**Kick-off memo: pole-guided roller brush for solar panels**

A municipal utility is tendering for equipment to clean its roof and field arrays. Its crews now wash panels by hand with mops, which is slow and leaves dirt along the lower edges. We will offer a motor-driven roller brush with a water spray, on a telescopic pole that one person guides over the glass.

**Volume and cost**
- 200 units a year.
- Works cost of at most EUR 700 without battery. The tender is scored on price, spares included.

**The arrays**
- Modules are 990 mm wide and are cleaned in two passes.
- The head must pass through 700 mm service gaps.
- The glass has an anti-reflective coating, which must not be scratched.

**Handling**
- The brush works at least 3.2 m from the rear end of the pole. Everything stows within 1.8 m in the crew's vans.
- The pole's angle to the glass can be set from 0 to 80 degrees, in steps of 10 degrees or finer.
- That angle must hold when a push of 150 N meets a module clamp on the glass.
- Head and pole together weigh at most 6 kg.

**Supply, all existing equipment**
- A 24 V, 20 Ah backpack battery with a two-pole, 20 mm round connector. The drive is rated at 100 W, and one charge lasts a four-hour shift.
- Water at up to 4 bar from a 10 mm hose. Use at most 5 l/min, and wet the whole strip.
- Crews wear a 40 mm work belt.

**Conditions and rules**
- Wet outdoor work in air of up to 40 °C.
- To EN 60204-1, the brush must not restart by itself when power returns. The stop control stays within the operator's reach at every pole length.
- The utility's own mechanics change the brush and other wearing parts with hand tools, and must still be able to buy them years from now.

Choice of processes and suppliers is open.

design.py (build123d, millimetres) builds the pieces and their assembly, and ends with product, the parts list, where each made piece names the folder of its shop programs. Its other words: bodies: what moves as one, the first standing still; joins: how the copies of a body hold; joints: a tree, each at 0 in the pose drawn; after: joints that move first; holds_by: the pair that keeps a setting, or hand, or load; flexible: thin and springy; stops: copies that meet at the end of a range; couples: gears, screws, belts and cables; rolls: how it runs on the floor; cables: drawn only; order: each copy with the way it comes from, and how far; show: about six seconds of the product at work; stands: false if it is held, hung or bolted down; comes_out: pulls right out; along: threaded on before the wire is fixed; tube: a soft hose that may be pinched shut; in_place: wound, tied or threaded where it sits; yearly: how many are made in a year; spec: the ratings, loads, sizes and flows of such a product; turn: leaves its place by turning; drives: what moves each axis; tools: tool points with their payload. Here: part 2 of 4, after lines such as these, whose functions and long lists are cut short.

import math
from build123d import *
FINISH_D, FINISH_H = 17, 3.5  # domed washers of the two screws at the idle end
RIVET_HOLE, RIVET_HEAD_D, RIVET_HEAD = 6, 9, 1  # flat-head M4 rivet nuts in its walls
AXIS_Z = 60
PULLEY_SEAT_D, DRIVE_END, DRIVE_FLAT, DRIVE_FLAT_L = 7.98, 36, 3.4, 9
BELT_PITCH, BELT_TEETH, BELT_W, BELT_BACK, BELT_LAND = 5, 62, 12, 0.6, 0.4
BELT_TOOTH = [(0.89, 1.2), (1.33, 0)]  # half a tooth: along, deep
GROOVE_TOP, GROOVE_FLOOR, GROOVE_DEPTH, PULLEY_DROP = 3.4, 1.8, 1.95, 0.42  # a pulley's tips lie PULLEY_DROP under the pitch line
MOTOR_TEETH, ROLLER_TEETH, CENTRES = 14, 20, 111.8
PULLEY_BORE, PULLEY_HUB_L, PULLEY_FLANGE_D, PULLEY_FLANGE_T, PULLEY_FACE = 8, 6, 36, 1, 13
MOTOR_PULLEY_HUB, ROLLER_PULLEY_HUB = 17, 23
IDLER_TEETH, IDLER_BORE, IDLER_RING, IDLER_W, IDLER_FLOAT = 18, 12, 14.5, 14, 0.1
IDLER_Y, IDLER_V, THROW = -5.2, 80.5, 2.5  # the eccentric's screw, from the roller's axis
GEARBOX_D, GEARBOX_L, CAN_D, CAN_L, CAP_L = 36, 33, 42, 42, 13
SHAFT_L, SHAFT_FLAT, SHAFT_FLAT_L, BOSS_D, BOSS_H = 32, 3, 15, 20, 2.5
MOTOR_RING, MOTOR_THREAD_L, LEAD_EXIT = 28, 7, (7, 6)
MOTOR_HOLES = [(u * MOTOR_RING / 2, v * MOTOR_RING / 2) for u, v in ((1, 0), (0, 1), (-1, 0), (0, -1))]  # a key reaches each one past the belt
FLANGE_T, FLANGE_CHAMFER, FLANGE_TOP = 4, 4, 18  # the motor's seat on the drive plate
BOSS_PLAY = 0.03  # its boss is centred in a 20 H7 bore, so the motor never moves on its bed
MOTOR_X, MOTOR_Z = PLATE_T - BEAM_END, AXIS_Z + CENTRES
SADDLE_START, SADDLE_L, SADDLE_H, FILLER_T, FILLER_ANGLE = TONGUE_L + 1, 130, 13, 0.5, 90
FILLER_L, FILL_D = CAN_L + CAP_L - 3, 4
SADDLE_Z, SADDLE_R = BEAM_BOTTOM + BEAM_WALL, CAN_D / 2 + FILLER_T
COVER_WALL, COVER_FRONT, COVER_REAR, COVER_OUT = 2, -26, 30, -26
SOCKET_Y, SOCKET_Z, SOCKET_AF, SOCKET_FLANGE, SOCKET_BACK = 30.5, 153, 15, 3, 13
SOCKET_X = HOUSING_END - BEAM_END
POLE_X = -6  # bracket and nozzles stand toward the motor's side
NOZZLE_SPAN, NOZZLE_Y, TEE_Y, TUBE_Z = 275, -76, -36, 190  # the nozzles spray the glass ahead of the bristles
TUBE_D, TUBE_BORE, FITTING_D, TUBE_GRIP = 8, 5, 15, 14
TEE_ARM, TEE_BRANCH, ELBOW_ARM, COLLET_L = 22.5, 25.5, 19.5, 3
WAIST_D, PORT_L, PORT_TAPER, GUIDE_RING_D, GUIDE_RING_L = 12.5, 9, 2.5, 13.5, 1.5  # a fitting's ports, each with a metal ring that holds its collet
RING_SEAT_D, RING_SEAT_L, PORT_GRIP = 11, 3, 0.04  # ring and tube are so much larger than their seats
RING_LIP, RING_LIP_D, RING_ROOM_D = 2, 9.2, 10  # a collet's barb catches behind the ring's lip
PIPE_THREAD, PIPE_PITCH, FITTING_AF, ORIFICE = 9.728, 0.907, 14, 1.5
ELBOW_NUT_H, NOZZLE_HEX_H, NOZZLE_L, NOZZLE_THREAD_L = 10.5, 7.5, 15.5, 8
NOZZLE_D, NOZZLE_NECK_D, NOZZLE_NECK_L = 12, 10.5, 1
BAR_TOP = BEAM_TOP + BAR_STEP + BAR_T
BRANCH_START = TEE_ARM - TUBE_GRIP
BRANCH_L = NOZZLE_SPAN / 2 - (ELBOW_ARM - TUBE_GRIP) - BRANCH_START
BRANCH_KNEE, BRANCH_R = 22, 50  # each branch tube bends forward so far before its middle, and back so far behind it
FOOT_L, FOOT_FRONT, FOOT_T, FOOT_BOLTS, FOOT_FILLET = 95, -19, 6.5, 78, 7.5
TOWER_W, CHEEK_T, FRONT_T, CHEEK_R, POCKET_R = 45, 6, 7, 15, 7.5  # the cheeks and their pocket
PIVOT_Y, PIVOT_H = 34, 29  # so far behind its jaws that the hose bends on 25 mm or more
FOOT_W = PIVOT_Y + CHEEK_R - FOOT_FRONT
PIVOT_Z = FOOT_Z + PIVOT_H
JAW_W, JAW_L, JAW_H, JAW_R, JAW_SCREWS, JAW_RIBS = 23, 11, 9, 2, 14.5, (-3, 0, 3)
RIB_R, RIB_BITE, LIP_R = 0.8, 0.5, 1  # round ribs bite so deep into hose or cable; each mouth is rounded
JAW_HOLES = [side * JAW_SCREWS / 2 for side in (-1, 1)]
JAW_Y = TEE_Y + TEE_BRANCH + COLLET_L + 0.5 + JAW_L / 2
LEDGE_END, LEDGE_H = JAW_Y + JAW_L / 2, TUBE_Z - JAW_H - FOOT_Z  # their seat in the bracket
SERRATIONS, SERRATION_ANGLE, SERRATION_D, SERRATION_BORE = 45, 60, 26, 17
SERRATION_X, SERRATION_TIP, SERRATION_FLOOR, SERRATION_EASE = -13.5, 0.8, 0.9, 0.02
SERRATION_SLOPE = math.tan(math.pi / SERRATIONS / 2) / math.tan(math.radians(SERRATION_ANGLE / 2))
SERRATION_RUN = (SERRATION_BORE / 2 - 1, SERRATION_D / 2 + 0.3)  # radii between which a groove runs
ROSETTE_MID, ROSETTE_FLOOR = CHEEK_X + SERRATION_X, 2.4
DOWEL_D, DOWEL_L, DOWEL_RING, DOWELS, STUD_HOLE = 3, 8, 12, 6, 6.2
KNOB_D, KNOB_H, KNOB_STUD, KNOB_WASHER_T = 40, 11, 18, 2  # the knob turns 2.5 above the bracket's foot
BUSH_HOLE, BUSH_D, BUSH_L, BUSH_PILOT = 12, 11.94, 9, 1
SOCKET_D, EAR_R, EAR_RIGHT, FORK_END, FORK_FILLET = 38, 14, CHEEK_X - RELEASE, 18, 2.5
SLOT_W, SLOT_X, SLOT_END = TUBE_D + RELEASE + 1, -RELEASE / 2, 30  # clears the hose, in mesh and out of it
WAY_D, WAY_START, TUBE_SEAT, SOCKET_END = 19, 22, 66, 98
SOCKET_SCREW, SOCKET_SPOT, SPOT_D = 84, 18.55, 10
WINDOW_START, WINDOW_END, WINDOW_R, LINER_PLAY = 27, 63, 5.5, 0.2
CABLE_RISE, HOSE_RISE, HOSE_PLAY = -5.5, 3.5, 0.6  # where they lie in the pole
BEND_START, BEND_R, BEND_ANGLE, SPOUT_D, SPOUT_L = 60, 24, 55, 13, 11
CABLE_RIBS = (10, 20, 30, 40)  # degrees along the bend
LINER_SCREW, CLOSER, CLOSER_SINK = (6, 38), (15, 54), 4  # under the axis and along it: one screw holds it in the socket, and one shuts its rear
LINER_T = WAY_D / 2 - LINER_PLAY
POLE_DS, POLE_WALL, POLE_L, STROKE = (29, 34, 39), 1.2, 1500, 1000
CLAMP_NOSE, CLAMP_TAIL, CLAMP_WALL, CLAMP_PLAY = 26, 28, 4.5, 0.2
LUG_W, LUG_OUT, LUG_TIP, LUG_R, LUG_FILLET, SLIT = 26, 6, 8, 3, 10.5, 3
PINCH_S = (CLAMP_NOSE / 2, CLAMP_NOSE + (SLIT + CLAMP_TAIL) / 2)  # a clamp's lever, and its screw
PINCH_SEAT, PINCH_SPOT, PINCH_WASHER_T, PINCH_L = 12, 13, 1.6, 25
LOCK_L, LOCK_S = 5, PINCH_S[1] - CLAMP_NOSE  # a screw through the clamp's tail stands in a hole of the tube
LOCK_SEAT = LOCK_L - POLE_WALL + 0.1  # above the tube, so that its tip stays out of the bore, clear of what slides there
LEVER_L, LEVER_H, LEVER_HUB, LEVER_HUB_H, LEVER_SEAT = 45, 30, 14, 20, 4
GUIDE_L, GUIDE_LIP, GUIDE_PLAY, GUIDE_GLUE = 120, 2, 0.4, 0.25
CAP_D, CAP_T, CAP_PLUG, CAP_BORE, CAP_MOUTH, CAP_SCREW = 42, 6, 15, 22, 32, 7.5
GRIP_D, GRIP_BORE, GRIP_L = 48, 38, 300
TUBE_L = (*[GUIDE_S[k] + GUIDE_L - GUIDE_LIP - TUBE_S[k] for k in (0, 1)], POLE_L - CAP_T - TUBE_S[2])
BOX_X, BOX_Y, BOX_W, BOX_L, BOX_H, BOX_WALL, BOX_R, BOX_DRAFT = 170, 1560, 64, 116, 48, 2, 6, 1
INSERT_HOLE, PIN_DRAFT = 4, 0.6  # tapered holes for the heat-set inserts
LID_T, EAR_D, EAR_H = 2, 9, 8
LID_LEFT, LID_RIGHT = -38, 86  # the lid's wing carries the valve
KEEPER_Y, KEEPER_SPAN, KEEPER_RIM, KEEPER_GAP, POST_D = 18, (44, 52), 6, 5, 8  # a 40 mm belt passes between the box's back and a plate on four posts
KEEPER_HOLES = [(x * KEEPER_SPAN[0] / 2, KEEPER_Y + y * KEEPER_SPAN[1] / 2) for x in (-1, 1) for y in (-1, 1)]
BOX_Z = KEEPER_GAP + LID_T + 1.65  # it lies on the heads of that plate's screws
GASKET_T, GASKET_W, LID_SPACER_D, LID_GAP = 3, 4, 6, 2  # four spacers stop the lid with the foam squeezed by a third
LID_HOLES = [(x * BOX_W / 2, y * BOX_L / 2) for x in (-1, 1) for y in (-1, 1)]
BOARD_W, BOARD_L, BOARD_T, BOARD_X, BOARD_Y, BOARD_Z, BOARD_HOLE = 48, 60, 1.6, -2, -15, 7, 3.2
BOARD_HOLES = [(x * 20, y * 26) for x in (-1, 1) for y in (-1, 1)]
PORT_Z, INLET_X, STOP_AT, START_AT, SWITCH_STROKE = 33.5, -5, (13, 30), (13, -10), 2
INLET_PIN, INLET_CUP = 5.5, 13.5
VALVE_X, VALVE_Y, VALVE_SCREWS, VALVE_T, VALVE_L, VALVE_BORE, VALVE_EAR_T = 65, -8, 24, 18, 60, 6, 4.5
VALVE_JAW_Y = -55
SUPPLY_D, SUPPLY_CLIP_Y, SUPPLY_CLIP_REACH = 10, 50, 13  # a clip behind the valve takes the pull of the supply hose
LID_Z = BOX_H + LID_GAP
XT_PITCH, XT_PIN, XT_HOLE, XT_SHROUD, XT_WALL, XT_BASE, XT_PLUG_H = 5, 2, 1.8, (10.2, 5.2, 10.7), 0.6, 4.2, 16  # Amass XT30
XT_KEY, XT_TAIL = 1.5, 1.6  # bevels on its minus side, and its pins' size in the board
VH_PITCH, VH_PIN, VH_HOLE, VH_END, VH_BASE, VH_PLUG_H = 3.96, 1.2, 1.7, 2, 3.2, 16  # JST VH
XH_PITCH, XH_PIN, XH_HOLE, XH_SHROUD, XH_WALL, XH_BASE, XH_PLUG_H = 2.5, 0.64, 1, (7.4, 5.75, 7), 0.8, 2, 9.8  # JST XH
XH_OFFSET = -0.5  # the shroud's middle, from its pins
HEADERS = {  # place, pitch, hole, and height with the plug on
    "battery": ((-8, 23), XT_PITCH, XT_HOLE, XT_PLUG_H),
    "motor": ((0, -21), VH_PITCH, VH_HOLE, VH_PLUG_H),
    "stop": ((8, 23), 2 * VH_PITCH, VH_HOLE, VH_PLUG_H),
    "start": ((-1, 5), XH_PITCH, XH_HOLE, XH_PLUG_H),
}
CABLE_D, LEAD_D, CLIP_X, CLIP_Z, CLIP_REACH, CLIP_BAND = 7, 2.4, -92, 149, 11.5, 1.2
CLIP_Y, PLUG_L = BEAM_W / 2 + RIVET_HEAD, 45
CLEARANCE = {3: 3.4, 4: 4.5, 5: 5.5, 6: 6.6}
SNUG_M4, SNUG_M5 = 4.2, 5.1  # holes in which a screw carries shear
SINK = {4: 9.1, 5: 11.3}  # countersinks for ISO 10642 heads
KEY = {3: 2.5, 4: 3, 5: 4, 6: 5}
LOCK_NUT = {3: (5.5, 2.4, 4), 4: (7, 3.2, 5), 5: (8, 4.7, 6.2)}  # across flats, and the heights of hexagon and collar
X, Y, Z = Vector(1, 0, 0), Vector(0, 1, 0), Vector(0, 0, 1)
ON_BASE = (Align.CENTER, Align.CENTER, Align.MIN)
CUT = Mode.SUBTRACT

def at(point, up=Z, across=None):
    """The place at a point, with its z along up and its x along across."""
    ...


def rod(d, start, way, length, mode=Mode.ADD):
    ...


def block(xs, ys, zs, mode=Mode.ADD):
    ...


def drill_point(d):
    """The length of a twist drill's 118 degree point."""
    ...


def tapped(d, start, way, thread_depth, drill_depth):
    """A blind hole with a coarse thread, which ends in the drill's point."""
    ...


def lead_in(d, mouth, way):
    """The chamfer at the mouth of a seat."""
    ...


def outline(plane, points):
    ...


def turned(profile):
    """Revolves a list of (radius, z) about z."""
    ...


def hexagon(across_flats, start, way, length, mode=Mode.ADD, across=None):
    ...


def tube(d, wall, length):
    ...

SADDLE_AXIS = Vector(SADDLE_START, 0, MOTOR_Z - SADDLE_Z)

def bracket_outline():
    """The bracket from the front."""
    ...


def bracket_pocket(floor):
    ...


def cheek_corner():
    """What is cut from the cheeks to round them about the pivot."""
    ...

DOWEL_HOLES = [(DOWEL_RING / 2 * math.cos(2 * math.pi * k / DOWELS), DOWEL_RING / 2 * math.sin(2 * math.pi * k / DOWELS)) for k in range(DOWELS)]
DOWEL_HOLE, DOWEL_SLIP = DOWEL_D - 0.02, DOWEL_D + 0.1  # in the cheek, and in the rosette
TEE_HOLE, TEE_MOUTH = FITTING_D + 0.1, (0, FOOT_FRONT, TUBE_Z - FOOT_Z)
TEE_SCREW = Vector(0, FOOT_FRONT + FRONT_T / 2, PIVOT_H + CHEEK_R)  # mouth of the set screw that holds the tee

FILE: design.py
TEE_SCREW_WALL, TEE_SCREW_L = TEE_SCREW.Z - TEE_MOUTH[2] - TEE_HOLE / 2, 8
LEDGE_HOLES = [((x, JAW_Y, LEDGE_H), -Z, 8, 9.5) for x in JAW_HOLES]  # mouth, way in, and the depths of thread and drill


def make_tilt_bracket():
    with BuildPart() as bracket:
        extrude(Location((0, FOOT_FRONT, 0)) * bracket_outline(), FOOT_W, dir=Y)
        for start, floor in ((FOOT_FRONT + FRONT_T, LEDGE_H), (LEDGE_END, FOOT_T)):
            extrude(Location((0, start, 0)) * bracket_pocket(floor), FOOT_W, dir=Y, mode=CUT)
        for hole in LEDGE_HOLES:
            tapped(3, *hole)
        extrude(cheek_corner(), TOWER_W, both=True, mode=CUT)
        rod(STUD_HOLE, (0, PIVOT_Y, PIVOT_H), -X, TOWER_W, CUT)
        rod(BUSH_HOLE, (0, PIVOT_Y, PIVOT_H), X, TOWER_W, CUT)
        lead_in(BUSH_HOLE, (TOWER_W / 2, PIVOT_Y, PIVOT_H), -X)
        for y, z in DOWEL_HOLES:
            rod(DOWEL_HOLE, (0, PIVOT_Y + y, PIVOT_H + z), -X, TOWER_W, CUT)
        rod(TEE_HOLE, TEE_MOUTH, Y, FRONT_T, CUT)
        lead_in(TEE_HOLE, TEE_MOUTH, Y)
        rod(3, TEE_SCREW, -Z, TEE_SCREW_WALL + 1, CUT)
        for side in (-1, 1):
            rod(CLEARANCE[5], (side * FOOT_BOLTS / 2, 0, 0), Z, FOOT_T, CUT)
    return bracket.part


def bell(d, lip):
    """What rounds the mouth of a hole that runs from z = 0 along z."""
    with BuildPart() as mouth:
        with BuildSketch(Plane.XZ):
            Rectangle(d / 2 + lip, lip, align=Align.MIN)
            with Locations((d / 2 + lip, lip)):
                Circle(lip, mode=CUT)
        revolve(axis=Axis.Z)
    return mouth.part


def rib(d):
    """A ring about z that bites into a hose or cable of this size."""
    return Solid.make_torus(d / 2 - RIB_BITE + RIB_R, RIB_R)


def make_hose_jaw():
    """The hose runs along y, in the face that meets the other jaw on z = 0."""
    with BuildPart() as jaw:
        with BuildSketch(Plane.XZ):
            RectangleRounded(JAW_W, 2 * JAW_H, JAW_R)
            Circle(TUBE_D / 2, mode=CUT)
        extrude(amount=JAW_L / 2, both=True)
        with Locations(*[at(way * (-JAW_L / 2), way, X) for way in (Y, -Y)]):
            add(bell(TUBE_D, LIP_R), mode=CUT)
        with Locations(*[at(Y * y, Y, X) for y in JAW_RIBS]):
            add(rib(TUBE_D))
        split(bisect_by=Plane.XY)
        for x in JAW_HOLES:
            rod(CLEARANCE[3], (x, 0, 0), Z, JAW_H, CUT)
    return jaw.part


def serration_root(radius):
    """How far under the teeth's middle plane a groove's root lies."""
    return SERRATION_SLOPE * radius + SERRATION_EASE


def serration_grooves(start_angle):
    """The grooves of one serrated face about z, whose teeth have their middle plane on z = 0."""
    (near, far), deep = SERRATION_RUN, 2
    flank = deep * math.tan(math.radians(SERRATION_ANGLE / 2))
    root = -serration_root(near)
    vee = outline(Plane.YZ.offset(near), [(0, root), (flank, root + deep), (-flank, root + deep)])
    groove = Solid.extrude(vee.face(), (far - near, 0, serration_root(near) - serration_root(far)))
    return [groove.rotate(Axis.Z, start_angle + 360 * k / SERRATIONS) for k in range(SERRATIONS)]


ROSETTE_TOP = ROSETTE_MID + SERRATION_TIP
ROSETTE_PROFILE = [(STUD_HOLE / 2, 0), (SERRATION_D / 2, 0), (SERRATION_D / 2, ROSETTE_TOP), (SERRATION_BORE / 2, ROSETTE_TOP),
                   (SERRATION_BORE / 2, ROSETTE_FLOOR), (STUD_HOLE / 2, ROSETTE_FLOOR)]


def make_rosette():
    with BuildPart() as rosette:
        turned(ROSETTE_PROFILE)
        with Locations((0, 0, ROSETTE_MID)):
            add(serration_grooves(0), mode=CUT)
        for u, v in DOWEL_HOLES:
            rod(DOWEL_SLIP, (u, v, 0), Z, ROSETTE_TOP, CUT)
    return rosette.part


# The pieces of the pole lie along z, with x across it and y downward.

SOCKET_BORE = POLE_DS[0] + 0.1
EAR_LEFT = SERRATION_X + SERRATION_FLOOR
SOCKET_PROFILE = [(0, -EAR_R), (SOCKET_D / 2, -EAR_R), (SOCKET_D / 2, SOCKET_END - 1), (SOCKET_D / 2 - 1, SOCKET_END),
                  (SOCKET_BORE / 2 + 0.5, SOCKET_END), (SOCKET_BORE / 2, SOCKET_END - 0.5), (SOCKET_BORE / 2, TUBE_SEAT), (WAY_D / 2, TUBE_SEAT),
                  (WAY_D / 2, WAY_START), (0, WAY_START - drill_point(WAY_D))]


def fork_outline():
    """The socket from the side: ears round the pivot, then the full barrel."""
    with BuildSketch(Plane.YZ) as shape:
        Circle(EAR_R)
        Rectangle(2 * EAR_R, FORK_END, align=(Align.CENTER, Align.MIN))
        with Locations((0, FORK_END)):
            Rectangle(2 * SOCKET_D, SOCKET_END, align=(Align.CENTER, Align.MIN))
        fillet([v for v in shape.vertices() if abs(v.Y - FORK_END) < 0.01 and abs(v.X) < EAR_R + 1], FORK_FILLET)
    return shape.sketch


def fork_slot():
    with BuildSketch(Plane.XZ) as shape:
        with Locations((SLOT_X, 0)):
            SlotOverall(2 * SLOT_END, SLOT_W, rotation=90)
    return shape.sketch


def window(inset=0.0):
    with BuildSketch(Plane.XZ) as shape:
        with Locations((0, (WINDOW_START + WINDOW_END) / 2)):
            RectangleRounded(WAY_D - 2 * inset, WINDOW_END - WINDOW_START - 2 * inset, WINDOW_R)
    return shape.sketch


LINER_SPOT_D, LINER_SPOT = 5, 16.8  # a flat on which the drill for the liner's screw starts


def make_pole_socket():
    with BuildPart() as socket:
        turned(SOCKET_PROFILE)
        extrude(fork_outline(), SOCKET_D, both=True, mode=Mode.INTERSECT)
        block((-SOCKET_D, EAR_LEFT), (-SOCKET_D, SOCKET_D), (-SOCKET_D, FORK_END), CUT)
        block((EAR_RIGHT, SOCKET_D), (-SOCKET_D, SOCKET_D), (-SOCKET_D, FORK_END), CUT)
        rod(SERRATION_D, (EAR_LEFT, 0, 0), -X, SERRATION_FLOOR + SERRATION_TIP)
        rod(SERRATION_BORE, (EAR_LEFT, 0, 0), -X, SOCKET_D, CUT)
        with Locations(at((SERRATION_X, 0, 0), -X, Z)):
            add(serration_grooves(180 / SERRATIONS), mode=CUT)
        extrude(fork_slot(), SOCKET_D, both=True, mode=CUT)  # the hose passes between the ears
        extrude(window(), SOCKET_D, dir=Y, mode=CUT)  # the liner comes in from below
        rod(4, (0, *LINER_SCREW), -X, SOCKET_D, CUT)
        rod(LINER_SPOT_D, (-LINER_SPOT, *LINER_SCREW), -X, SOCKET_D, CUT)
        rod(SPOT_D, (0, *LINER_SCREW), X, SOCKET_D, CUT)  # passes the screw's head
        rod(6, (0, 0, 0), -X, SOCKET_D, CUT)
        rod(5, (0, 0, 0), X, SOCKET_D, CUT)
        rod(BUSH_HOLE, (EAR_RIGHT, 0, 0), -X, BUSH_PILOT, CUT)
        for side in (-1, 1):
            rod(4, (0, 0, SOCKET_SCREW), X * side, SOCKET_D, CUT)
            rod(SPOT_D, (side * SOCKET_SPOT, 0, SOCKET_SCREW), X * side, 2, CUT)
    return socket.part


def cable_way(angle):
    """The point so far round the cable's bend in the liner, and the way out from there."""
    way = (-Z).rotate(Axis.X, angle)
    return Vector(0, BEND_R - CABLE_RISE, BEND_START) - Y.rotate(Axis.X, angle) * BEND_R, way


BEND_END, SPOUT_WAY = cable_way(BEND_ANGLE)
SPOUT = BEND_END + SPOUT_WAY * SPOUT_L


def liner_half(keep):
    front, rear, hose = WINDOW_START + LINER_PLAY, WINDOW_END - LINER_PLAY, TUBE_D + HOSE_PLAY
    entry, bend = Vector(0, -CABLE_RISE, rear), [cable_way(angle)[0] for angle in (0, BEND_ANGLE / 2, BEND_ANGLE)]
    with BuildPart() as liner:
        with BuildSketch():
            Circle(LINER_T)
            Rectangle(2 * LINER_T, SOCKET_D / 2, align=(Align.CENTER, Align.MIN))
        extrude(amount=WINDOW_END)
        extrude(window(LINER_PLAY), SOCKET_D, both=True, mode=Mode.INTERSECT)
        rod(SPOUT_D, BEND_END, SPOUT_WAY, SPOUT_L)
        with BuildLine() as path:
            Line(entry, bend[0])
            ThreePointArc(*bend)
            Line(BEND_END, SPOUT)
        with BuildSketch(Plane(entry, x_dir=Y, z_dir=-Z)):
            Circle(CABLE_D / 2)
        sweep(path=path.line, mode=CUT)
        with Locations(at(SPOUT, -SPOUT_WAY)):
            add(bell(CABLE_D, 2 * LIP_R), mode=CUT)
        with Locations(*[at(*cable_way(angle)) for angle in CABLE_RIBS]):
            add(rib(CABLE_D))
        rod(hose, (0, -HOSE_RISE, 0), Z, WINDOW_END, CUT)
        with Locations(at((0, -HOSE_RISE, front), Z, Y), at((0, -HOSE_RISE, rear), -Z, Y)):
            add(bell(hose, LIP_R), mode=CUT)
        rod(CLEARANCE[4], (-WAY_D, *LINER_SCREW), X, 2 * WAY_D, CUT)
        split(bisect_by=Plane.YZ, keep=keep)
    return liner.part


def make_left_liner():
    with BuildPart() as liner:
        add(liner_half(Keep.BOTTOM))
        rod(2.3, (0, *CLOSER), -X, LINER_T, CUT)  # pilot of a 2.9 screw
    return liner.part


def make_right_liner():
    with BuildPart() as liner:
        add(liner_half(Keep.TOP))
        rod(CLEARANCE[3], (0, *CLOSER), X, LINER_T, CUT)
        rod(6, (LINER_T, *CLOSER), -X, CLOSER_SINK, CUT)
    return liner.part


BUSH_PROFILE = [(CLEARANCE[5] / 2, 0), (BUSH_D / 2 - 0.3, 0), (BUSH_D / 2, 0.3), (BUSH_D / 2, BUSH_L), (SINK[5] / 2, BUSH_L),
                (CLEARANCE[5] / 2, BUSH_L - (SINK[5] - CLEARANCE[5]) / 2)]


def make_pivot_bush():
    with BuildPart() as bush:
        turned(BUSH_PROFILE)
    return bush.part


# ---------------------------------------------------------------- pole

def make_front_tube():
    with BuildPart() as pole:
        add(tube(POLE_DS[0], POLE_WALL, TUBE_L[0]))
        rod(SNUG_M4, (-POLE_DS[0], 0, SOCKET_SCREW - TUBE_SEAT), X, 2 * POLE_DS[0], CUT)
    return pole.part


def clamped_tube(k):
    """A tube with the hole for its clamp's lock screw."""
    with BuildPart() as pole:
        add(tube(POLE_DS[k], POLE_WALL, TUBE_L[k]))
        rod(SNUG_M4, (0, 0, LOCK_S), -Y, POLE_DS[k], CUT)
    return pole.part


def make_middle_tube():
    return clamped_tube(1)


def make_rear_tube():
    with BuildPart() as pole:
        add(clamped_tube(2))
        rod(SNUG_M4, (0, 0, TUBE_L[2] - CAP_SCREW), -Y, POLE_DS[2], CUT)
    return pole.part


def lug_reach(d):
    """From the axis of a collar on a tube of this size to its pinch screw."""
    return d / 2 + LUG_OUT


def clamp_outline(outer):
    """A ring that flows into its lug, with a flat for the lock screw on the other side."""
    tip = lug_reach(outer) + LUG_TIP
    with BuildSketch() as shape:
        Circle(outer / 2 + CLAMP_WALL)
        Rectangle(LUG_W, tip, align=(Align.CENTER, Align.MIN))
        fillet(shape.vertices().group_by(Axis.Y)[-2], LUG_FILLET)
        fillet(shape.vertices().group_by(Axis.Y)[-1], LUG_R)
        with Locations((0, -outer / 2 - LOCK_SEAT)):
            Rectangle(outer, CLAMP_WALL, align=(Align.CENTER, Align.MAX), mode=CUT)
    return shape.sketch


def pole_clamp(inner, outer):
    """A slit collar: its tail is screwed tight on the outer tube, and a lever shuts its nose on the inner one."""
    length, reach = CLAMP_NOSE + CLAMP_TAIL, lug_reach(outer)
    with BuildPart() as clamp:
        extrude(clamp_outline(outer), length)
        rod(inner + CLAMP_PLAY, (0, 0, 0), Z, length, CUT)
        rod(outer + CLAMP_PLAY, (0, 0, CLAMP_NOSE), Z, length, CUT)
        lead_in(inner + CLAMP_PLAY, (0, 0, 0), Z)
        lead_in(outer + CLAMP_PLAY, (0, 0, length), -Z)
        block((-SLIT / 2, SLIT / 2), (0, 2 * reach), (0, length), CUT)
        block((-outer, outer), (0, 2 * reach), (CLAMP_NOSE, CLAMP_NOSE + SLIT), CUT)  # lets the two halves close apart
        rod(4, (0, 0, PINCH_S[1]), -Y, outer, CUT)
        for s in PINCH_S:
            rod(6, (0, reach, s), -X, LUG_W, CUT)
            rod(CLEARANCE[6], (0, reach, s), X, LUG_W, CUT)
            rod(PINCH_SPOT, (PINCH_SEAT, reach, s), X, LUG_W, CUT)
    return clamp.part


def make_middle_clamp():
    return pole_clamp(*POLE_DS[:2])


def make_rear_clamp():
    return pole_clamp(*POLE_DS[1:])


def tail_guide(inner, outer):
    """A sleeve on the tail of the inner tube: it slides in the outer one, and meets the clamp at full stretch."""
    r, big, seat = (inner + GUIDE_GLUE) / 2, (outer - GUIDE_PLAY) / 2 - POLE_WALL, GUIDE_L - GUIDE_LIP
    bore = inner / 2 - POLE_WALL - 0.3
    with BuildPart() as guide:
        turned([(r, 0), (big, 0), (big, GUIDE_L - 0.8), (big - 0.8, GUIDE_L), (bore + 0.5, GUIDE_L), (bore, GUIDE_L - 0.5), (bore, seat), (r, seat)])
    return guide.part


def make_front_guide():
    return tail_guide(*POLE_DS[:2])


def make_middle_guide():
    return tail_guide(*POLE_DS[1:])


CAP_FIT = POLE_DS[2] - 2 * POLE_WALL - 0.3
CAP_PROFILE = [(CAP_BORE / 2, -CAP_PLUG), (CAP_FIT / 2 - 1, -CAP_PLUG), (CAP_FIT / 2, 1 - CAP_PLUG), (CAP_FIT / 2, 0), (CAP_D / 2, 0),
               (CAP_D / 2, CAP_T - 2), (CAP_D / 2 - 2, CAP_T), (CAP_MOUTH / 2, CAP_T), (CAP_BORE / 2, -4)]


def make_butt_cap():
    with BuildPart() as cap:
        turned(CAP_PROFILE)
        rod(4, (0, 0, -CAP_SCREW), -Y, CAP_D, CUT)
    return cap.part


def make_grip():
    with BuildPart() as grip:
        rod(GRIP_D, (0, 0, 0), Z, GRIP_L)
        fillet(grip.edges().filter_by(GeomType.CIRCLE), 2)
        rod(GRIP_BORE, (0, 0, 0), Z, GRIP_L, CUT)
    return grip.part


# ---------------------------------------------------------------- switch box

def rim_outline():
    """The box from above, with an ear at each corner."""
    with BuildSketch() as shape:
        RectangleRounded(BOX_W, BOX_L, BOX_R)
        with Locations(*LID_HOLES):
            Circle(EAR_D / 2)
    return shape.sketch


def box_room(rim=BOX_WALL):
    with BuildSketch() as shape:
        RectangleRounded(BOX_W - 2 * rim, BOX_L - 2 * rim, BOX_R - rim)
    return shape.sketch


def on_wall(way, along, z):
    """A point on the outside of the box's wall that faces way, and the way out of that wall."""
    draft = math.radians(BOX_DRAFT)
    reach = abs(way.X) * BOX_W / 2 + abs(way.Y) * BOX_L / 2 - (BOX_H - z) * math.tan(draft)
    return way * reach + Vector(abs(way.Y), abs(way.X), 0) * along + Z * z, way * math.cos(draft) - Z * math.sin(draft)


(INLET_MOUTH, INLET_WAY), (GLAND_MOUTH, GLAND_WAY) = on_wall(Y, INLET_X, PORT_Z), on_wall(-Y, 0, PORT_Z)
BOX_HOLES = [(INLET_MOUTH, -INLET_WAY, 20.25),  # for a GX20 socket
             (GLAND_MOUTH, -GLAND_WAY, 12.2)]  # for an M12 gland
VALVE_HOLES = [(VALVE_X + side * VALVE_SCREWS / 2, VALVE_Y) for side in (-1, 1)]
VALVE_JAW_HOLES = [(VALVE_X + x, VALVE_JAW_Y) for x in JAW_HOLES]
SUPPLY_CLIP_HOLE = (VALVE_X + SUPPLY_CLIP_REACH, SUPPLY_CLIP_Y)


def boss(d, start, way, length, draft=BOX_DRAFT, mode=Mode.ADD):
    """A drafted boss or pin that has the size d at its root."""
    with Locations(at(start, way)):
        Cone(d / 2, d / 2 - length * math.tan(math.radians(draft)), length, align=ON_BASE, mode=mode)


def box_moulding():
    rim = Plane.XY.offset(BOX_H)
    with BuildPart() as box:
        with BuildSketch(rim):
            RectangleRounded(BOX_W, BOX_L, BOX_R)
        extrude(amount=-BOX_H, taper=BOX_DRAFT)
        fillet(box.faces().sort_by(Axis.Z)[0].edges(), 1.5 * BOX_WALL)
        for x, y in LID_HOLES:
            boss(EAR_D, (x, y, BOX_H), -Z, EAR_H)
        fillet(box.edges().filter_by(GeomType.BSPLINE).filter_by_position(Axis.Z, BOX_H - EAR_H, BOX_H), BOX_WALL / 2)
        for x, y in LID_HOLES:
            boss(INSERT_HOLE, (x, y, BOX_H), -Z, EAR_H - 2, PIN_DRAFT, CUT)
        extrude(rim * box_room(), BOX_WALL - BOX_H, taper=BOX_DRAFT, mode=CUT)
        fillet(box.faces().filter_by(Plane.XY).sort_by(Axis.Z)[1].edges(), BOX_WALL / 2)
        for x, y in BOARD_HOLES:
            boss(POST_D, (BOARD_X + x, BOARD_Y + y, BOX_WALL), Z, BOARD_Z - BOX_WALL)
        floor = box.faces().filter_by(Plane.XY).sort_by(Axis.Z)[1]
        fillet([edge for wire in floor.inner_wires() for edge in wire.edges()], BOX_WALL / 4)
        for x, y in BOARD_HOLES:
            boss(INSERT_HOLE, (BOARD_X + x, BOARD_Y + y, BOARD_Z), -Z, BOARD_Z - BOX_WALL, PIN_DRAFT, CUT)
        for x, y in KEEPER_HOLES:
            boss(POST_D, (x, y, 0), -Z, KEEPER_GAP)
        back = box.faces().filter_by(Plane.XY).group_by(Axis.Z)[1][0]
        fillet([edge for wire in back.inner_wires() for edge in wire.edges()], BOX_WALL / 4)
        for x, y in KEEPER_HOLES:
            boss(INSERT_HOLE, (x, y, -KEEPER_GAP), Z, KEEPER_GAP, PIN_DRAFT, CUT)
    return box.part


def make_switch_box():
    with BuildPart() as box:
        add(box_moulding())
        for mouth, way, d in BOX_HOLES:
            rod(d, mouth - way, way, BOX_WALL + 2, CUT)
    return box.part


def make_lid_gasket():
    with BuildPart() as gasket:
        extrude(rim_outline(), GASKET_T)
        extrude(box_room(GASKET_W), GASKET_T, mode=CUT)
        for x, y in LID_HOLES:
            rod(LID_SPACER_D, (x, y, 0), Z, GASKET_T, CUT)
    return gasket.part


def make_lid():
    with BuildPart() as lid:
        with BuildSketch():
            with Locations((LID_LEFT, 0)):
                RectangleRounded(LID_RIGHT - LID_LEFT, BOX_L + EAR_D, BOX_R, align=(Align.MIN, Align.CENTER))
            with Locations(*LID_HOLES, *VALVE_HOLES, *VALVE_JAW_HOLES):
                Circle(CLEARANCE[3] / 2, mode=CUT)
            with Locations(SUPPLY_CLIP_HOLE):
                Circle(CLEARANCE[4] / 2, mode=CUT)
            with Locations(STOP_AT, START_AT):
                Circle(19.3 / 2, mode=CUT)  # for 19 mm push switches
        extrude(amount=LID_T)
    return lid.part


def make_belt_keeper():
    with BuildPart() as keeper:
        with BuildSketch():
            with Locations((0, KEEPER_Y)):
                RectangleRounded(*[span + 2 * KEEPER_RIM for span in KEEPER_SPAN], KEEPER_RIM)
            with Locations(*KEEPER_HOLES):
                Circle(CLEARANCE[3] / 2, mode=CUT)
        extrude(amount=LID_T)
    return keeper.part


def make_controller_board():
    with BuildPart() as board:
        with BuildSketch():
            Rectangle(BOARD_W, BOARD_L)
            with Locations(*BOARD_HOLES):
                Circle(BOARD_HOLE / 2, mode=CUT)
            for place, pitch, hole, _ in HEADERS.values():
                with Locations(place), GridLocations(pitch, 0, 2, 1):
                    Circle(hole / 2, mode=CUT)
        extrude(amount=BOARD_T)
    return board.part

# ---------------------------------------------------------------- bought units

def make_gear_motor_case():
    """Its face is on z = 0 and its output on z."""
    with BuildPart() as case:
        rod(GEARBOX_D, (0, 0, 0), -Z, GEARBOX_L)
        rod(CAN_D, Z * -GEARBOX_L, -Z, CAN_L)
        rod(BOSS_D - BOSS_PLAY, (0, 0, 0), Z, BOSS_H)
        chamfer(case.edges().sort_by(Axis.Z)[-1], 0.5)
        rod(PULLEY_BORE + 0.04, (0, 0, BOSS_H), -Z, BOSS_H + 10, CUT)
        for u, v in MOTOR_HOLES:
            rod(3, (u, v, 0), -Z, MOTOR_THREAD_L, CUT)
    return case.part


def make_gear_motor_cap():
    """The driver is potted in it, and its two leads leave through a grommet."""
    with BuildPart() as cap:
        rod(CAN_D, (0, 0, 0), Z, CAP_L)
        chamfer(cap.edges().sort_by(Axis.Z)[-1], 1)
        rod(8, (*LEAD_EXIT, CAP_L), Z, 2)
    return cap.part


def make_gear_motor_shaft():
    with BuildPart() as shaft:
        rod(PULLEY_SEAT_D, (0, 0, -10), Z, SHAFT_L + 10)
        chamfer(shaft.edges().sort_by(Axis.Z)[-1], 0.5)
        block((SHAFT_FLAT, 9), (-9, 9), (SHAFT_L - SHAFT_FLAT_L, SHAFT_L), CUT)
    return shaft.part


def make_gap_filler():
    """The bed of heat-conducting silicone under the motor, about z and toward x, with its plug in the saddle."""
    with BuildPart() as filler:
        with BuildSketch(Plane.XZ.rotated((0, 0, -FILLER_ANGLE / 2))):
            with Locations((CAN_D / 2, 0)):
                Rectangle(FILLER_T, FILLER_L, align=(Align.MIN, Align.CENTER))
        revolve(axis=Axis.Z, revolution_arc=FILLER_ANGLE)
        rod(FILL_D, X * SADDLE_AXIS.Z, -X, SADDLE_AXIS.Z - SADDLE_R + FILLER_T / 2)
    return filler.part


# The belt has its origin on the motor's axis, x toward the roller and y to the front.

def pitch_r(teeth):
    return teeth * BELT_PITCH / (2 * math.pi)


def belt_laps():
    """For motor pulley, idler and roller pulley in turn: centre, pitch radius, the angles at which the belt runs on and off, and the span that follows."""
    wheels = [(Vector(), pitch_r(MOTOR_TEETH)), (Vector(CENTRES - IDLER_V - THROW, -IDLER_Y), pitch_r(IDLER_TEETH)), (X * CENTRES, pitch_r(ROLLER_TEETH))]
    spans = [(b - a, ra - rb) for (a, ra), (b, rb) in zip(wheels, wheels[1:] + wheels[:1])]
    offs = [math.atan2(way.Y, way.X) + math.acos(step / way.length) for way, step in spans]
    return [(*wheels[k], off + (offs[k - 1] - off) % math.tau, off, math.sqrt(way.length ** 2 - step ** 2)) for k, (off, (way, step)) in enumerate(zip(offs, spans))]


BELT_LAPS = belt_laps()
BELT_L = sum(r * (on - off) + span for _, r, on, off, span in BELT_LAPS)
BELT_TEETH_AT = [BELT_L * k / BELT_TEETH for k in range(BELT_TEETH)]


def heading(angle):
    return Vector(math.cos(angle), math.sin(angle))


def belt_point(s, h):
    """The point that lies s along the belt, from where it meets the motor's pulley, and h outside its pitch line."""
    s %= BELT_L
    for centre, r, on, off, span in BELT_LAPS:
        wrap = r * (on - off)
        if s < wrap:
            return centre + heading(on - s / r) * (r + h)
        if s < wrap + span:
            return centre + heading(off) * (r + h) + heading(off - math.pi / 2) * (s - wrap)
        s -= wrap + span


def meshed_tooth(k):
    """From the centre of a wheel to a tooth of the belt that lies on it."""
    return min((belt_point(s, 0) - BELT_LAPS[k][0] for s in BELT_TEETH_AT), key=lambda way: way.length)


def make_belt():
    half = [(u, -BELT_LAND - depth) for u, depth in BELT_TOOTH]
    tooth = [(-u, h) for u, h in half[::-1]] + half
    inside = [belt_point(s + u, h) for s in BELT_TEETH_AT for u, h in tooth]
    arcs = [[centre + heading(angle) * (r + BELT_BACK) for angle in (on, (on + off) / 2, off)] for centre, r, on, off, _ in BELT_LAPS]
    with BuildPart() as belt:
        with BuildLine() as back:
            for k, arc in enumerate(arcs):
                Line(arcs[k - 1][-1], arc[0])
                ThreePointArc(*arc)
        extrude(Face(back.wire(), [Wire.make_polygon(inside)]), BELT_W, dir=Z)
    return belt.part


def toothed_rim(teeth, first_groove):
    """The section of a T5 wheel."""
    tips = pitch_r(teeth) - PULLEY_DROP
    with BuildSketch() as groove:
        Polygon((0, GROOVE_TOP / 2), (-GROOVE_DEPTH, GROOVE_FLOOR / 2), (-GROOVE_DEPTH, -GROOVE_FLOOR / 2), (0, -GROOVE_TOP / 2), (1, 0), align=None)
        fillet(groove.vertices().sort_by(Axis.X)[:2], 0.4)
    with BuildSketch() as rim:
        Circle(tips)
        with PolarLocations(tips, teeth, start_angle=first_groove):
            add(groove.sketch, mode=CUT)
    return rim.sketch


def pulley(teeth, hub, flange_t, first_groove):
    """A T5 pulley on its hub's end, with two M4 holes for set screws."""
    face = PULLEY_HUB_L + flange_t
    with BuildPart() as part:
        extrude(Plane.XY.offset(face) * toothed_rim(teeth, first_groove), PULLEY_FACE, dir=Z)
        rod(hub, (0, 0, 0), Z, PULLEY_HUB_L)
        if flange_t:
            for z in (PULLEY_HUB_L, face + PULLEY_FACE):
                rod(PULLEY_FLANGE_D, (0, 0, z), Z, flange_t)
        rod(PULLEY_BORE, (0, 0, 0), Z, face + PULLEY_FACE + flange_t, CUT)
        for way in (X, Y):
            rod(4, (0, 0, PULLEY_HUB_L / 2), way, hub, CUT)
    return part.part


def make_motor_pulley():
    """It has no flanges, so the belt slides on over its hub."""
    u, v, _ = meshed_tooth(0)
    return pulley(MOTOR_TEETH, MOTOR_PULLEY_HUB, 0, math.degrees(math.atan2(v, -u)))


def make_idler():
    """The wheel with its bearings' outer rings; it has no flanges either."""
    u, v, _ = meshed_tooth(1)
    with BuildPart() as idler:
        extrude(toothed_rim(IDLER_TEETH, math.degrees(math.atan2(v, u))), PULLEY_FACE, dir=Z)
        rod(IDLER_RING + 0.06, (0, 0, 0), Z, PULLEY_FACE, CUT)
    return idler.part


def make_roller_pulley():
    u, v, _ = meshed_tooth(2)
    return pulley(ROLLER_TEETH, ROLLER_PULLEY_HUB, PULLEY_FLANGE_T, -math.degrees(math.atan2(v, u)))


def inner_ring(bore, ring, width):
    return tube(ring, (ring - bore) / 2, width)


def outer_ring(ring, d, width):
    with BuildPart() as part:
        rod(d, (0, 0, 0), Z, width)
        chamfer(part.edges().filter_by(GeomType.CIRCLE), 0.3)
        rod(ring + 0.06, (0, 0, 0), Z, width, CUT)
    return part.part


def port(reach):
    """One arm of a push-in fitting, along z: it swells from the waist, and ends under its metal ring."""
    end = reach - GUIDE_RING_L
    with BuildPart() as arm:
        turned([(0, 0), (WAIST_D / 2, 0), (WAIST_D / 2, end - PORT_L - PORT_TAPER), (FITTING_D / 2, end - PORT_L), (FITTING_D / 2, end - 0.5),
                (FITTING_D / 2 - 0.5, end), (0, end)])
    return arm.part


def port_seats(mouth, way):
    rod(TUBE_D - PORT_GRIP, mouth, way, TUBE_GRIP, CUT)
    rod(RING_SEAT_D - PORT_GRIP, mouth, way, GUIDE_RING_L + RING_SEAT_L, CUT)


def make_guide_ring():
    with BuildPart() as ring:
        rod(GUIDE_RING_D, (0, 0, 0), Z, GUIDE_RING_L)
        rod(RING_SEAT_D, Z * GUIDE_RING_L, Z, RING_SEAT_L)
        rod(RING_LIP_D, (0, 0, 0), Z, GUIDE_RING_L + RING_SEAT_L, CUT)
        rod(RING_ROOM_D, Z * RING_LIP, Z, GUIDE_RING_L + RING_SEAT_L - RING_LIP, CUT)
    return ring.part


TEE_PORTS = [(-X, TEE_ARM), (X, TEE_ARM), (Y, TEE_BRANCH)]


def make_tee():
    with BuildPart() as tee:
        for way, reach in TEE_PORTS:
            add(at((0, 0, 0), way, Z) * port(reach))
        rod(WAIST_D + 0.5, X * -BRANCH_START, X, 2 * BRANCH_START)
        for way, reach in TEE_PORTS:
            port_seats(way * reach, -way)
        rod(TUBE_BORE + 1.5, X * -TEE_ARM, X, 2 * TEE_ARM, CUT)
        rod(TUBE_BORE + 0.5, (0, 0, 0), Y, TEE_BRANCH, CUT)
    return tee.part


def make_collet():
    """The release collar of a push-in fitting, with the barbed neck that keeps it in its ring."""
    r, big = TUBE_D / 2 + 0.05, FITTING_D / 2 - 0.3
    neck, barb, catch = RING_LIP_D / 2 - 0.1, RING_ROOM_D / 2 - 0.1, -RING_LIP - 0.1
    with BuildPart() as collet:
        turned([(r, catch - 1.3), (neck, catch - 1.3), (barb, catch - 0.7), (barb, catch), (neck, catch), (neck, 0),
                (r + 1.3, 0), (r + 1.3, 0.5), (big, 0.5), (big, COLLET_L - 0.4), (big - 0.4, COLLET_L), (r, COLLET_L)])
    return collet.part


def make_elbow():
    """It stands on its nut, and takes its tube along x."""
    high = TUBE_Z - BAR_TOP - ELBOW_NUT_H
    corner = Vector(0, 0, high)
    with BuildPart() as elbow:
        rod(WAIST_D, (0, 0, 0), Z, high)
        with Locations(corner):
            Sphere(WAIST_D / 2 + 0.1)
        add(at(corner, X) * port(ELBOW_ARM))
        port_seats(corner + X * ELBOW_ARM, -X)
        rod(TUBE_BORE + 1, (0, 0, 0), Z, high + 3, CUT)
        rod(TUBE_BORE, corner, X, ELBOW_ARM, CUT)
    return elbow.part


def hex_body(across_flats, height):
    """A hexagon on z = 0 with turned corners."""
    r, corner = across_flats / 2, across_flats / math.sqrt(3) + 0.01
    cone = min((corner - r) * 0.6, height / 4)
    with BuildPart() as part:
        turned([(0, 0), (r - 0.05, 0), (corner, cone), (corner, height - cone), (r - 0.05, height), (0, height)])
        hexagon(across_flats, (0, 0, 0), Z, height, Mode.INTERSECT, across=X)
    return part.part


def make_elbow_nut():
    with BuildPart() as nut:
        add(hex_body(FITTING_AF, ELBOW_NUT_H))
        rod(PIPE_THREAD, (0, 0, 0), Z, NOZZLE_THREAD_L, CUT)
        rod(TUBE_BORE + 1, (0, 0, 0), Z, ELBOW_NUT_H, CUT)
    return nut.part


def make_nozzle():
    """Its seat is on z = 0 and it sprays along z, in a fan that spreads along x."""
    with BuildPart() as nozzle:
        add(hex_body(FITTING_AF, NOZZLE_HEX_H))
        rod(NOZZLE_NECK_D, (0, 0, 0), Z, NOZZLE_L)
        rod(NOZZLE_D, Z * NOZZLE_L, -Z, NOZZLE_L - NOZZLE_HEX_H - NOZZLE_NECK_L)
        chamfer(nozzle.edges().sort_by(Axis.Z)[-1], 1)
        rod(PIPE_THREAD, (0, 0, 0), -Z, NOZZLE_THREAD_L)
        rod(TUBE_BORE, (0, 0, -NOZZLE_THREAD_L), Z, NOZZLE_THREAD_L + NOZZLE_L - 4, CUT)
        rod(ORIFICE, (0, 0, 0), Z, NOZZLE_L, CUT)
        extrude(outline(Plane.YZ, [(0, NOZZLE_L - 3), (1.4, NOZZLE_L + 0.1), (-1.4, NOZZLE_L + 0.1)]), 8, both=True, mode=CUT)
    return nozzle.part


def make_branch_tube():
    """It runs along z from the tee, and steps over toward x to reach its nozzle."""
    mid, step = BRANCH_L / 2, TEE_Y - NOZZLE_Y
    with BuildPart() as branch:
        with BuildLine(Plane.XZ) as path:
            FilletPolyline((0, 0), (0, mid - BRANCH_KNEE), (step, mid + BRANCH_KNEE), (step, BRANCH_L), radius=BRANCH_R)
        for d, mode in ((TUBE_D, Mode.ADD), (TUBE_BORE, CUT)):
            with BuildSketch():
                Circle(d / 2)
            sweep(path=path.line, mode=mode)
    return branch.part


def make_knob():
    with BuildPart() as knob:
        with BuildSketch(Plane.XY.offset(2)) as star:
            Circle(KNOB_D / 2)
            with PolarLocations(KNOB_D * 0.56, 7):
                Circle(KNOB_D * 0.15, mode=CUT)
            fillet(star.vertices(), KNOB_D * 0.06)
        extrude(amount=KNOB_H - 2)
        fillet(knob.faces().sort_by(Axis.Z)[-1].edges(), 1)
        rod(14, (0, 0, 0), Z, 2)
        rod(7, (0, 0, 0), Z, 8, CUT)
    return knob.part


def make_knob_stud():
    with BuildPart() as stud:
        turned([(0, -KNOB_STUD), (2.4, -KNOB_STUD), (3, 0.6 - KNOB_STUD), (3, 0), (3.5, 0), (3.5, 8), (0, 8)])
    return stud.part


def make_lever_stud():
    """The toothed insert of a clamping lever; its seat lies on z = 0."""
    with BuildPart() as stud:
        turned([*shank(6, PINCH_L), (4.5, 0), (5, 0.5), (5, LEVER_SEAT), (4.3, LEVER_SEAT), (4.3, LEVER_HUB_H / 2), (0, LEVER_HUB_H / 2)])
    return stud.part


def make_clamp_lever():
    # Ovals of the arm: along it, above the seat, width and height
    ovals = [(0, 14, 8.7, 7), (0.3 * LEVER_L, 17, 7.6, 6), (0.65 * LEVER_L, LEVER_H - 6, 9, 6), (LEVER_L, LEVER_H - 2.8, 9.5, 5.6)]
    with BuildPart() as lever:
        for x, z, width, height in ovals:
            with BuildSketch(Plane((x, 0, z), x_dir=Y, z_dir=X)):
                Ellipse(width / 2, height / 2)
        loft()
        fillet(lever.edges().group_by(Axis.X)[-1], 1.4)
        turned([(4.35, LEVER_SEAT), (LEVER_HUB / 2, LEVER_SEAT), (6.2, LEVER_HUB_H - 1), (5.2, LEVER_HUB_H), (0, LEVER_HUB_H),
                (0, LEVER_HUB_H / 2), (4.35, LEVER_HUB_H / 2)])
    return lever.part


def make_motor_socket():
    """An M12 socket that is fitted from behind a wall, whose outer face lies on z = 0; its potted back points to -z."""
    with BuildPart() as socket:
        with Locations((0, 0, -COVER_WALL - SOCKET_FLANGE)):
            add(hex_body(SOCKET_AF, SOCKET_FLANGE))
        rod(12, (0, 0, -SOCKET_BACK), Z, SOCKET_BACK + 12)
        rod(8.2, (0, 0, 4), Z, 8, CUT)
        block((3, 4.2), (-0.6, 0.6), (4, 12))  # key
    return socket.part


def make_motor_plug():
    with BuildPart() as plug:
        turned([(0, 4), (4, 4), (4, 12), (6, 12), (6, 5), (7.5, 5), (7.5, 17), (6.5, 17), (6.5, 19), (7, 19), (7, 34), (4.5, PLUG_L), (0, PLUG_L)])
        block((2.9, 4.1), (-0.7, 0.7), (4, 12), CUT)  # keyway
    return plug.part


def panel_nut(d, across_flats, height):
    with BuildPart() as nut:
        add(hex_body(across_flats, height))
        rod(d, (0, 0, 0), Z, height, CUT)
    return nut.part


def make_battery_socket():
    """A GX20 socket: its flange lies behind the wall, on z = 0."""
    with BuildPart() as socket:
        turned([(8.5, -8.5), (10, -8.5), (10, -2.5), (12, -2.5), (12, 0), (10, 0), (10, 12.6), (9.6, 13), (8.5, 13)])
        block((-1.1, 1.1), (7.9, 9.1), (0, 14), CUT)  # keyway
    return socket.part


def make_socket_insert():
    with BuildPart() as insert:
        rod(17, (0, 0, -8.5), Z, 9.5)
        for side in (-1, 1):
            rod(2.5, (side * INLET_PIN, 0, -8.5), Z, 9.5, CUT)
    return insert.part


def make_socket_pins():
    with BuildPart() as pins:
        for side in (-1, 1):
            rod(2.5, (side * INLET_PIN, 0, -INLET_CUP), Z, 24.5)
        chamfer(pins.faces().group_by(Axis.Z)[-1].edges(), 0.5)
        for side in (-1, 1):
            rod(1.6, (side * INLET_PIN, 0, -INLET_CUP), Z, 4.5, CUT)  # solder cups
    return pins.part


def make_socket_nut():
    with BuildPart() as nut:
        hexagon(23, (0, 0, 2), Z, 2, across=X)
        rod(20.08, (0, 0, 2), Z, 2, CUT)
    return nut.part


def make_gland():
    """Its sealing ring lies on z = 0, and the cable leaves along z."""
    with BuildPart() as gland:
        with Locations((0, 0, 1)):
            add(hex_body(15, 4))
        turned([(0, -7), (5.3, -7), (6, -6.3), (6, 1.5), (6.2, 1.5), (6.2, 13.9), (0, 13.9)])
        rod(CABLE_D + 0.8, (0, 0, -7), Z, 21, CUT)
        rod(9.8, (0, 0, 5), Z, 9, CUT)
    return gland.part


def make_gland_seal():
    with BuildPart() as seal:
        turned([(CABLE_D / 2, 5), (4.85, 5), (4.85, 14.7), (4.1, 19.5), (CABLE_D / 2, 19.5)])
        turned([(6.1, 0), (7.5, 0), (7.5, 1), (6.1, 1)])
    return seal.part


def make_gland_dome():
    with BuildPart() as dome:
        with Locations((0, 0, 6)):
            add(hex_body(15, 7.4))
        rod(14.4, (0, 0, 6), Z, 15)
        fillet(dome.edges().sort_by(Axis.Z)[-1], 2.5)
        revolve(outline(Plane.XZ, [(0, 5), (6.25, 5), (6.25, 14.1), (4.9, 14.8), (4.2, 19.5), (4.2, 22), (0, 22)]), Axis.Z, mode=CUT)
    return dome.part


def make_gland_nut():
    with BuildPart() as nut:
        with Locations((0, 0, -7)):
            add(panel_nut(12.1, 18, 5))
    return nut.part


SWITCH_TERMINAL = PORT_Z - LID_Z - LID_T


def make_switch():
    """A 19 mm push switch: its bezel lies on z = 0, and two screw terminals face -y."""
    with BuildPart() as switch:
        turned([(0, -14), (9.5, -14), (9.5, 0), (11, 0), (11, 1), (10, 2), (7.1, 2), (7.1, -5), (0, -5)])
        rod(18, (0, 0, -14), -Z, 2)
        for side in (-1, 1):
            block((side * 4 - 2, side * 4 + 2), (-6, 4), (SWITCH_TERMINAL - 3, -16))
    return switch.part


def switch_button(proud):
    """It stands proud of the bezel by so much."""
    with BuildPart() as button:
        rod(14.1, (0, 0, -3), Z, 5 + proud)
        fillet(button.edges().sort_by(Axis.Z)[-1], 1)
    return button.part


def vh_header(pitch):
    half = pitch / 2
    with BuildPart() as header:
        block((-half - VH_END, half + VH_END), (-4.2, 4.2), (0, VH_BASE))
        block((-half, half), (3.2, 4.2), (0, 9.4))  # the latch wall keys the plug
        for side in (-1, 1):
            rod(VH_PIN, (side * half, 0, -3.7), Z, 14.6)
    return header.part


def vh_plug(pitch):
    half = pitch / 2
    with BuildPart() as plug:
        block((-half - VH_END, half + VH_END), (-3.2, 3.1), (VH_BASE, VH_PLUG_H))
        for side in (-1, 1):
            rod(VH_PIN, (side * half, 0, 0), Z, 11, CUT)
    return plug.part


def make_board_header():
    return vh_header(VH_PITCH)


def make_board_plug():
    return vh_plug(VH_PITCH)


def make_stop_header():
    """Three ways wide, without the middle pin."""
    return vh_header(2 * VH_PITCH)


def make_stop_plug():
    return vh_plug(2 * VH_PITCH)


def xt_outline(z, inset=0.0):
    with BuildSketch(Plane.XY.offset(z)) as shape:
        Rectangle(*XT_SHROUD[:2])
        chamfer(shape.vertices().group_by(Axis.X)[-1], XT_KEY)
        if inset:
            offset(amount=-inset, kind=Kind.INTERSECTION)
    return shape.sketch


def make_supply_header():
    with BuildPart() as header:
        extrude(xt_outline(0), XT_SHROUD[2])
        extrude(xt_outline(XT_BASE, XT_WALL), XT_PLUG_H, mode=CUT)
        for side in (-1, 1):
            rod(XT_PIN, (side * XT_PITCH / 2, 0, XT_BASE), Z, 5.5)
            rod(XT_TAIL, (side * XT_PITCH / 2, 0, 0), -Z, 3)
    return header.part


def make_supply_plug():
    with BuildPart() as plug:
        extrude(xt_outline(XT_BASE, XT_WALL + 0.05), XT_PLUG_H - XT_BASE)
        extrude(xt_outline(XT_PLUG_H), XT_SHROUD[2] + 0.1 - XT_PLUG_H)
        for side in (-1, 1):
            rod(XT_PIN, (side * XT_PITCH / 2, 0, XT_BASE), Z, 6, CUT)
    return plug.part


def xh_room(inset=0.0):
    """The inside of the shroud, on its floor, with the two slots that key the plug."""
    width, depth, _ = XH_SHROUD
    with BuildSketch(Plane(origin=(0, XH_OFFSET, XH_BASE))) as room:
        Rectangle(width - 2 * (XH_WALL + inset), depth - 2 * (XH_WALL + inset))
        with GridLocations(XH_PITCH + 1, 0, 2, 1):
            Rectangle(1.2 - 2 * inset, depth / 2, align=(Align.CENTER, Align.MIN))
    return room.sketch


def make_start_header():
    with BuildPart() as header:
        with Locations((0, XH_OFFSET)):
            Box(*XH_SHROUD, align=ON_BASE)
        extrude(xh_room(), XH_PLUG_H, mode=CUT)
        for side in (-1, 1):
            rod(XH_PIN, (side * XH_PITCH / 2, 0, -3.4), Z, 9.8)
    return header.part


def make_start_plug():
    with BuildPart() as plug:
        extrude(xh_room(0.05), XH_PLUG_H - XH_BASE)
        for side in (-1, 1):
            rod(XH_PIN, (side * XH_PITCH / 2, 0, 0), Z, 6.5, CUT)
    return plug.part


def make_valve():
    """Its bore lies along y, with the 10 mm inlet at +y; its stem points along z."""
    half, ear = VALVE_T / 2, VALVE_SCREWS / 2
    with BuildPart() as valve:
        block((-9, 9), (-11, 11), (-half, half))
        block((-ear - 4, ear + 4), (-5, 5), (-half, VALVE_EAR_T - half))
        for way, d, bore in ((Y, 17, SUPPLY_D), (-Y, FITTING_D, TUBE_D)):
            rod(d, (0, 0, 0), way, VALVE_L / 2)
            rod(bore, way * (VALVE_L / 2), -way, TUBE_GRIP, CUT)
        rod(VALVE_BORE, (0, -VALVE_L / 2, 0), Y, VALVE_L, CUT)
        rod(12.04, (0, 0, -6), Z, VALVE_T, CUT)
        rod(13.6, (0, 0, 4.95), Z, 1.6, CUT)  # holds the stem's collar
        for side in (-1, 1):
            rod(CLEARANCE[3], (side * ear, 0, -half), Z, VALVE_EAR_T, CUT)
    return valve.part


def make_valve_handle():
    with BuildPart() as handle:
        rod(12, (0, 0, -6), Z, 18)
        rod(13.5, (0, 0, 5), Z, 1.5)
        with BuildSketch(Plane.XY.offset(12)):
            SlotOverall(30, 7, rotation=90)
            Circle(6)
        extrude(amount=8)
        rod(VALVE_BORE, (0, -7, 0), Y, 14, CUT)
    return handle.part


def p_clip(d, reach):
    """A nylon P-clip, drawn closed: the cable runs along y, and the screw stands at +x."""
    r, bend = (d + CLIP_BAND) / 2, 1 + CLIP_BAND / 2
    loop, upper, end = r + CLIP_BAND / 2, 1.5 * CLIP_BAND + 0.2, reach + 5
    fall = math.degrees(math.asin((loop - upper - bend) / (r + bend)))
    knee = (r + bend) * math.cos(math.radians(fall))
    with BuildPart() as clip:
        with BuildLine(Plane.XZ) as path:
            Line((end, CLIP_BAND / 2), (0, CLIP_BAND / 2))
            CenterArc((0, loop), r, -90, -270 - fall)
            CenterArc((knee, upper + bend), bend, 180 - fall, 90 + fall)
            Line((knee, upper), (end, upper))
        with BuildSketch(Plane(origin=(end, 0, CLIP_BAND / 2), x_dir=Y, z_dir=-X)):
            Rectangle(10, CLIP_BAND)
        sweep(path=path.line)
        rod(4.4, (reach, 0, 0), Z, 5, CUT)
    return clip.part


# ---------------------------------------------------------------- fasteners

def shank(d, length):
    return [(0, -length), (0.38 * d, -length), (d / 2, 0.12 * d - length), (d / 2, 0)]


def button_screw(d, length):
    r, high, key = 0.95 * d, 0.55 * d, KEY[d] - (0.5 if d < 5 else 1)
    with BuildPart() as screw:
        with BuildSketch(Plane.XZ):
            with BuildLine():
                Polyline((0.39 * d, high), (0, high), *shank(d, length), (r, 0), (r, 0.15 * high))
                ThreePointArc((r, 0.15 * high), (0.72 * d, 0.66 * high), (0.39 * d, high))
            make_face()
        revolve(axis=Axis.Z)
        hexagon(key, (0, 0, high), -Z, 0.6 * high, CUT)
    return screw.part


def cap_screw(d, length):
    r = {3: 2.75, 4: 3.5, 5: 4.25, 6: 5}[d]
    with BuildPart() as screw:
        turned([*shank(d, length), (r, 0), (r, 0.9 * d), (0.9 * r, d), (0, d)])
        hexagon(KEY[d], (0, 0, d), -Z, 0.55 * d, CUT)
    return screw.part


def countersunk_screw(d, length):
    with BuildPart() as screw:
        turned([*shank(d, length)[:3], (d / 2, -0.62 * d), (1.12 * d, 0), (0, 0)])
        hexagon(KEY[d] - 1, (0, 0, 0), -Z, 0.45 * d, CUT)
    return screw.part


def sunk(d):
    """How far a countersunk head lies under the mouth of its countersink."""
    return SINK[d] / 2 - 1.12 * d


def set_screw(d, length):
    with BuildPart() as screw:
        turned([*shank(d, length), (0, 0)])
        hexagon(d / 2, (0, 0, 0), -Z, 1.5, CUT)
    return screw.part


def make_closing_screw():
    """A pan-head screw for plastics, 2.9 x 13."""
    with BuildPart() as screw:
        turned([(0, -13), (0.3, -13), (1.45, -10.7), (1.45, 0), (2.75, 0), (2.75, 1.4), (1.8, 2.4), (0, 2.4)])
        for xs, ys in (((-1.5, 1.5), (-0.35, 0.35)), ((-0.35, 0.35), (-1.5, 1.5))):
            block(xs, ys, (1.1, 2.4), CUT)
    return screw.part


def lock_nut(d):
    across_flats, high, top = LOCK_NUT[d]
    with BuildPart() as part:
        add(panel_nut(d, across_flats, high))
        turned([(d / 2, high), (0.47 * across_flats, high), (0.4 * across_flats, top), (d / 2, top)])
    return part.part


def washer(bore, d, thickness):
    return tube(d, (d - bore) / 2, thickness)


def make_finishing_washer():
    r, sink = FINISH_D / 2, SINK[5] / 2
    with BuildPart() as part:
        with BuildSketch(Plane.XZ):
            with BuildLine():
                Polyline((sink + 0.2, FINISH_H), (sink, FINISH_H), (2.65, FINISH_H - sink + 2.65), (2.65, 0), (r, 0), (r, 0.6))
                RadiusArc((r, 0.6), (sink + 0.2, FINISH_H), -6)
            make_face()
        revolve(axis=Axis.Z)
    return part.part


def heat_set_insert(d, length):
    with BuildPart() as insert:
        turned([(d / 2, -length), (d / 2 + 0.5, -length), (d / 2 + 0.5, 0), (d / 2, 0)])
    return insert.part


def make_rivet_nut():
    """As sold; once set, its neck is folded to a collar behind the wall."""
    with BuildPart() as nut:
        turned([(2, -10), (2.55, -10), (2.95, -9.6), (2.95, 0), (RIVET_HEAD_D / 2, 0), (RIVET_HEAD_D / 2, RIVET_HEAD),
                (2.35, RIVET_HEAD), (2.35, -5.5), (2, -5.5)])
        with Locations((0, 0, -5.3)), PolarLocations(2.95, 24):  # knurl
            Box(0.3, 0.35, 9.4, mode=CUT)
    return nut.part


def make_dowel():
    r = DOWEL_D / 2
    with BuildPart() as dowel:
        turned([(0, 0), (r - 0.3, 0), (r, 0.3), (r, DOWEL_L - 0.3), (r - 0.3, DOWEL_L), (0, DOWEL_L)])
    return dowel.part


# ---------------------------------------------------------------- places

SIDES = (-1, 1)
AXIS = Vector(0, 0, AXIS_Z)
PIVOT = Vector(POLE_X, PIVOT_Y, PIVOT_Z)
BOX = Vector(BOX_X, BOX_Y, BOX_Z)
LID_TOP = BOX + Z * (LID_Z + LID_T)
OUTPUT = Vector(MOTOR_X, 0, MOTOR_Z)
MOUNT = OUTPUT - X * FLANGE_T
MOTOR_CAP = OUTPUT + X * (GEARBOX_L + CAN_L)
TEE = Vector(POLE_X, TEE_Y, TUBE_Z)
SOCKET = Vector(SOCKET_X, SOCKET_Y, SOCKET_Z)
VALVE = LID_TOP + Vector(VALVE_X, VALVE_Y, VALVE_T / 2)
STOP, START = LID_TOP + Vector(*STOP_AT), LID_TOP + Vector(*START_AT)
INLET = BOX + INLET_MOUTH - INLET_WAY * BOX_WALL
GLAND = BOX + GLAND_MOUTH
BOARD = BOX + Vector(BOARD_X, BOARD_Y, BOARD_Z)
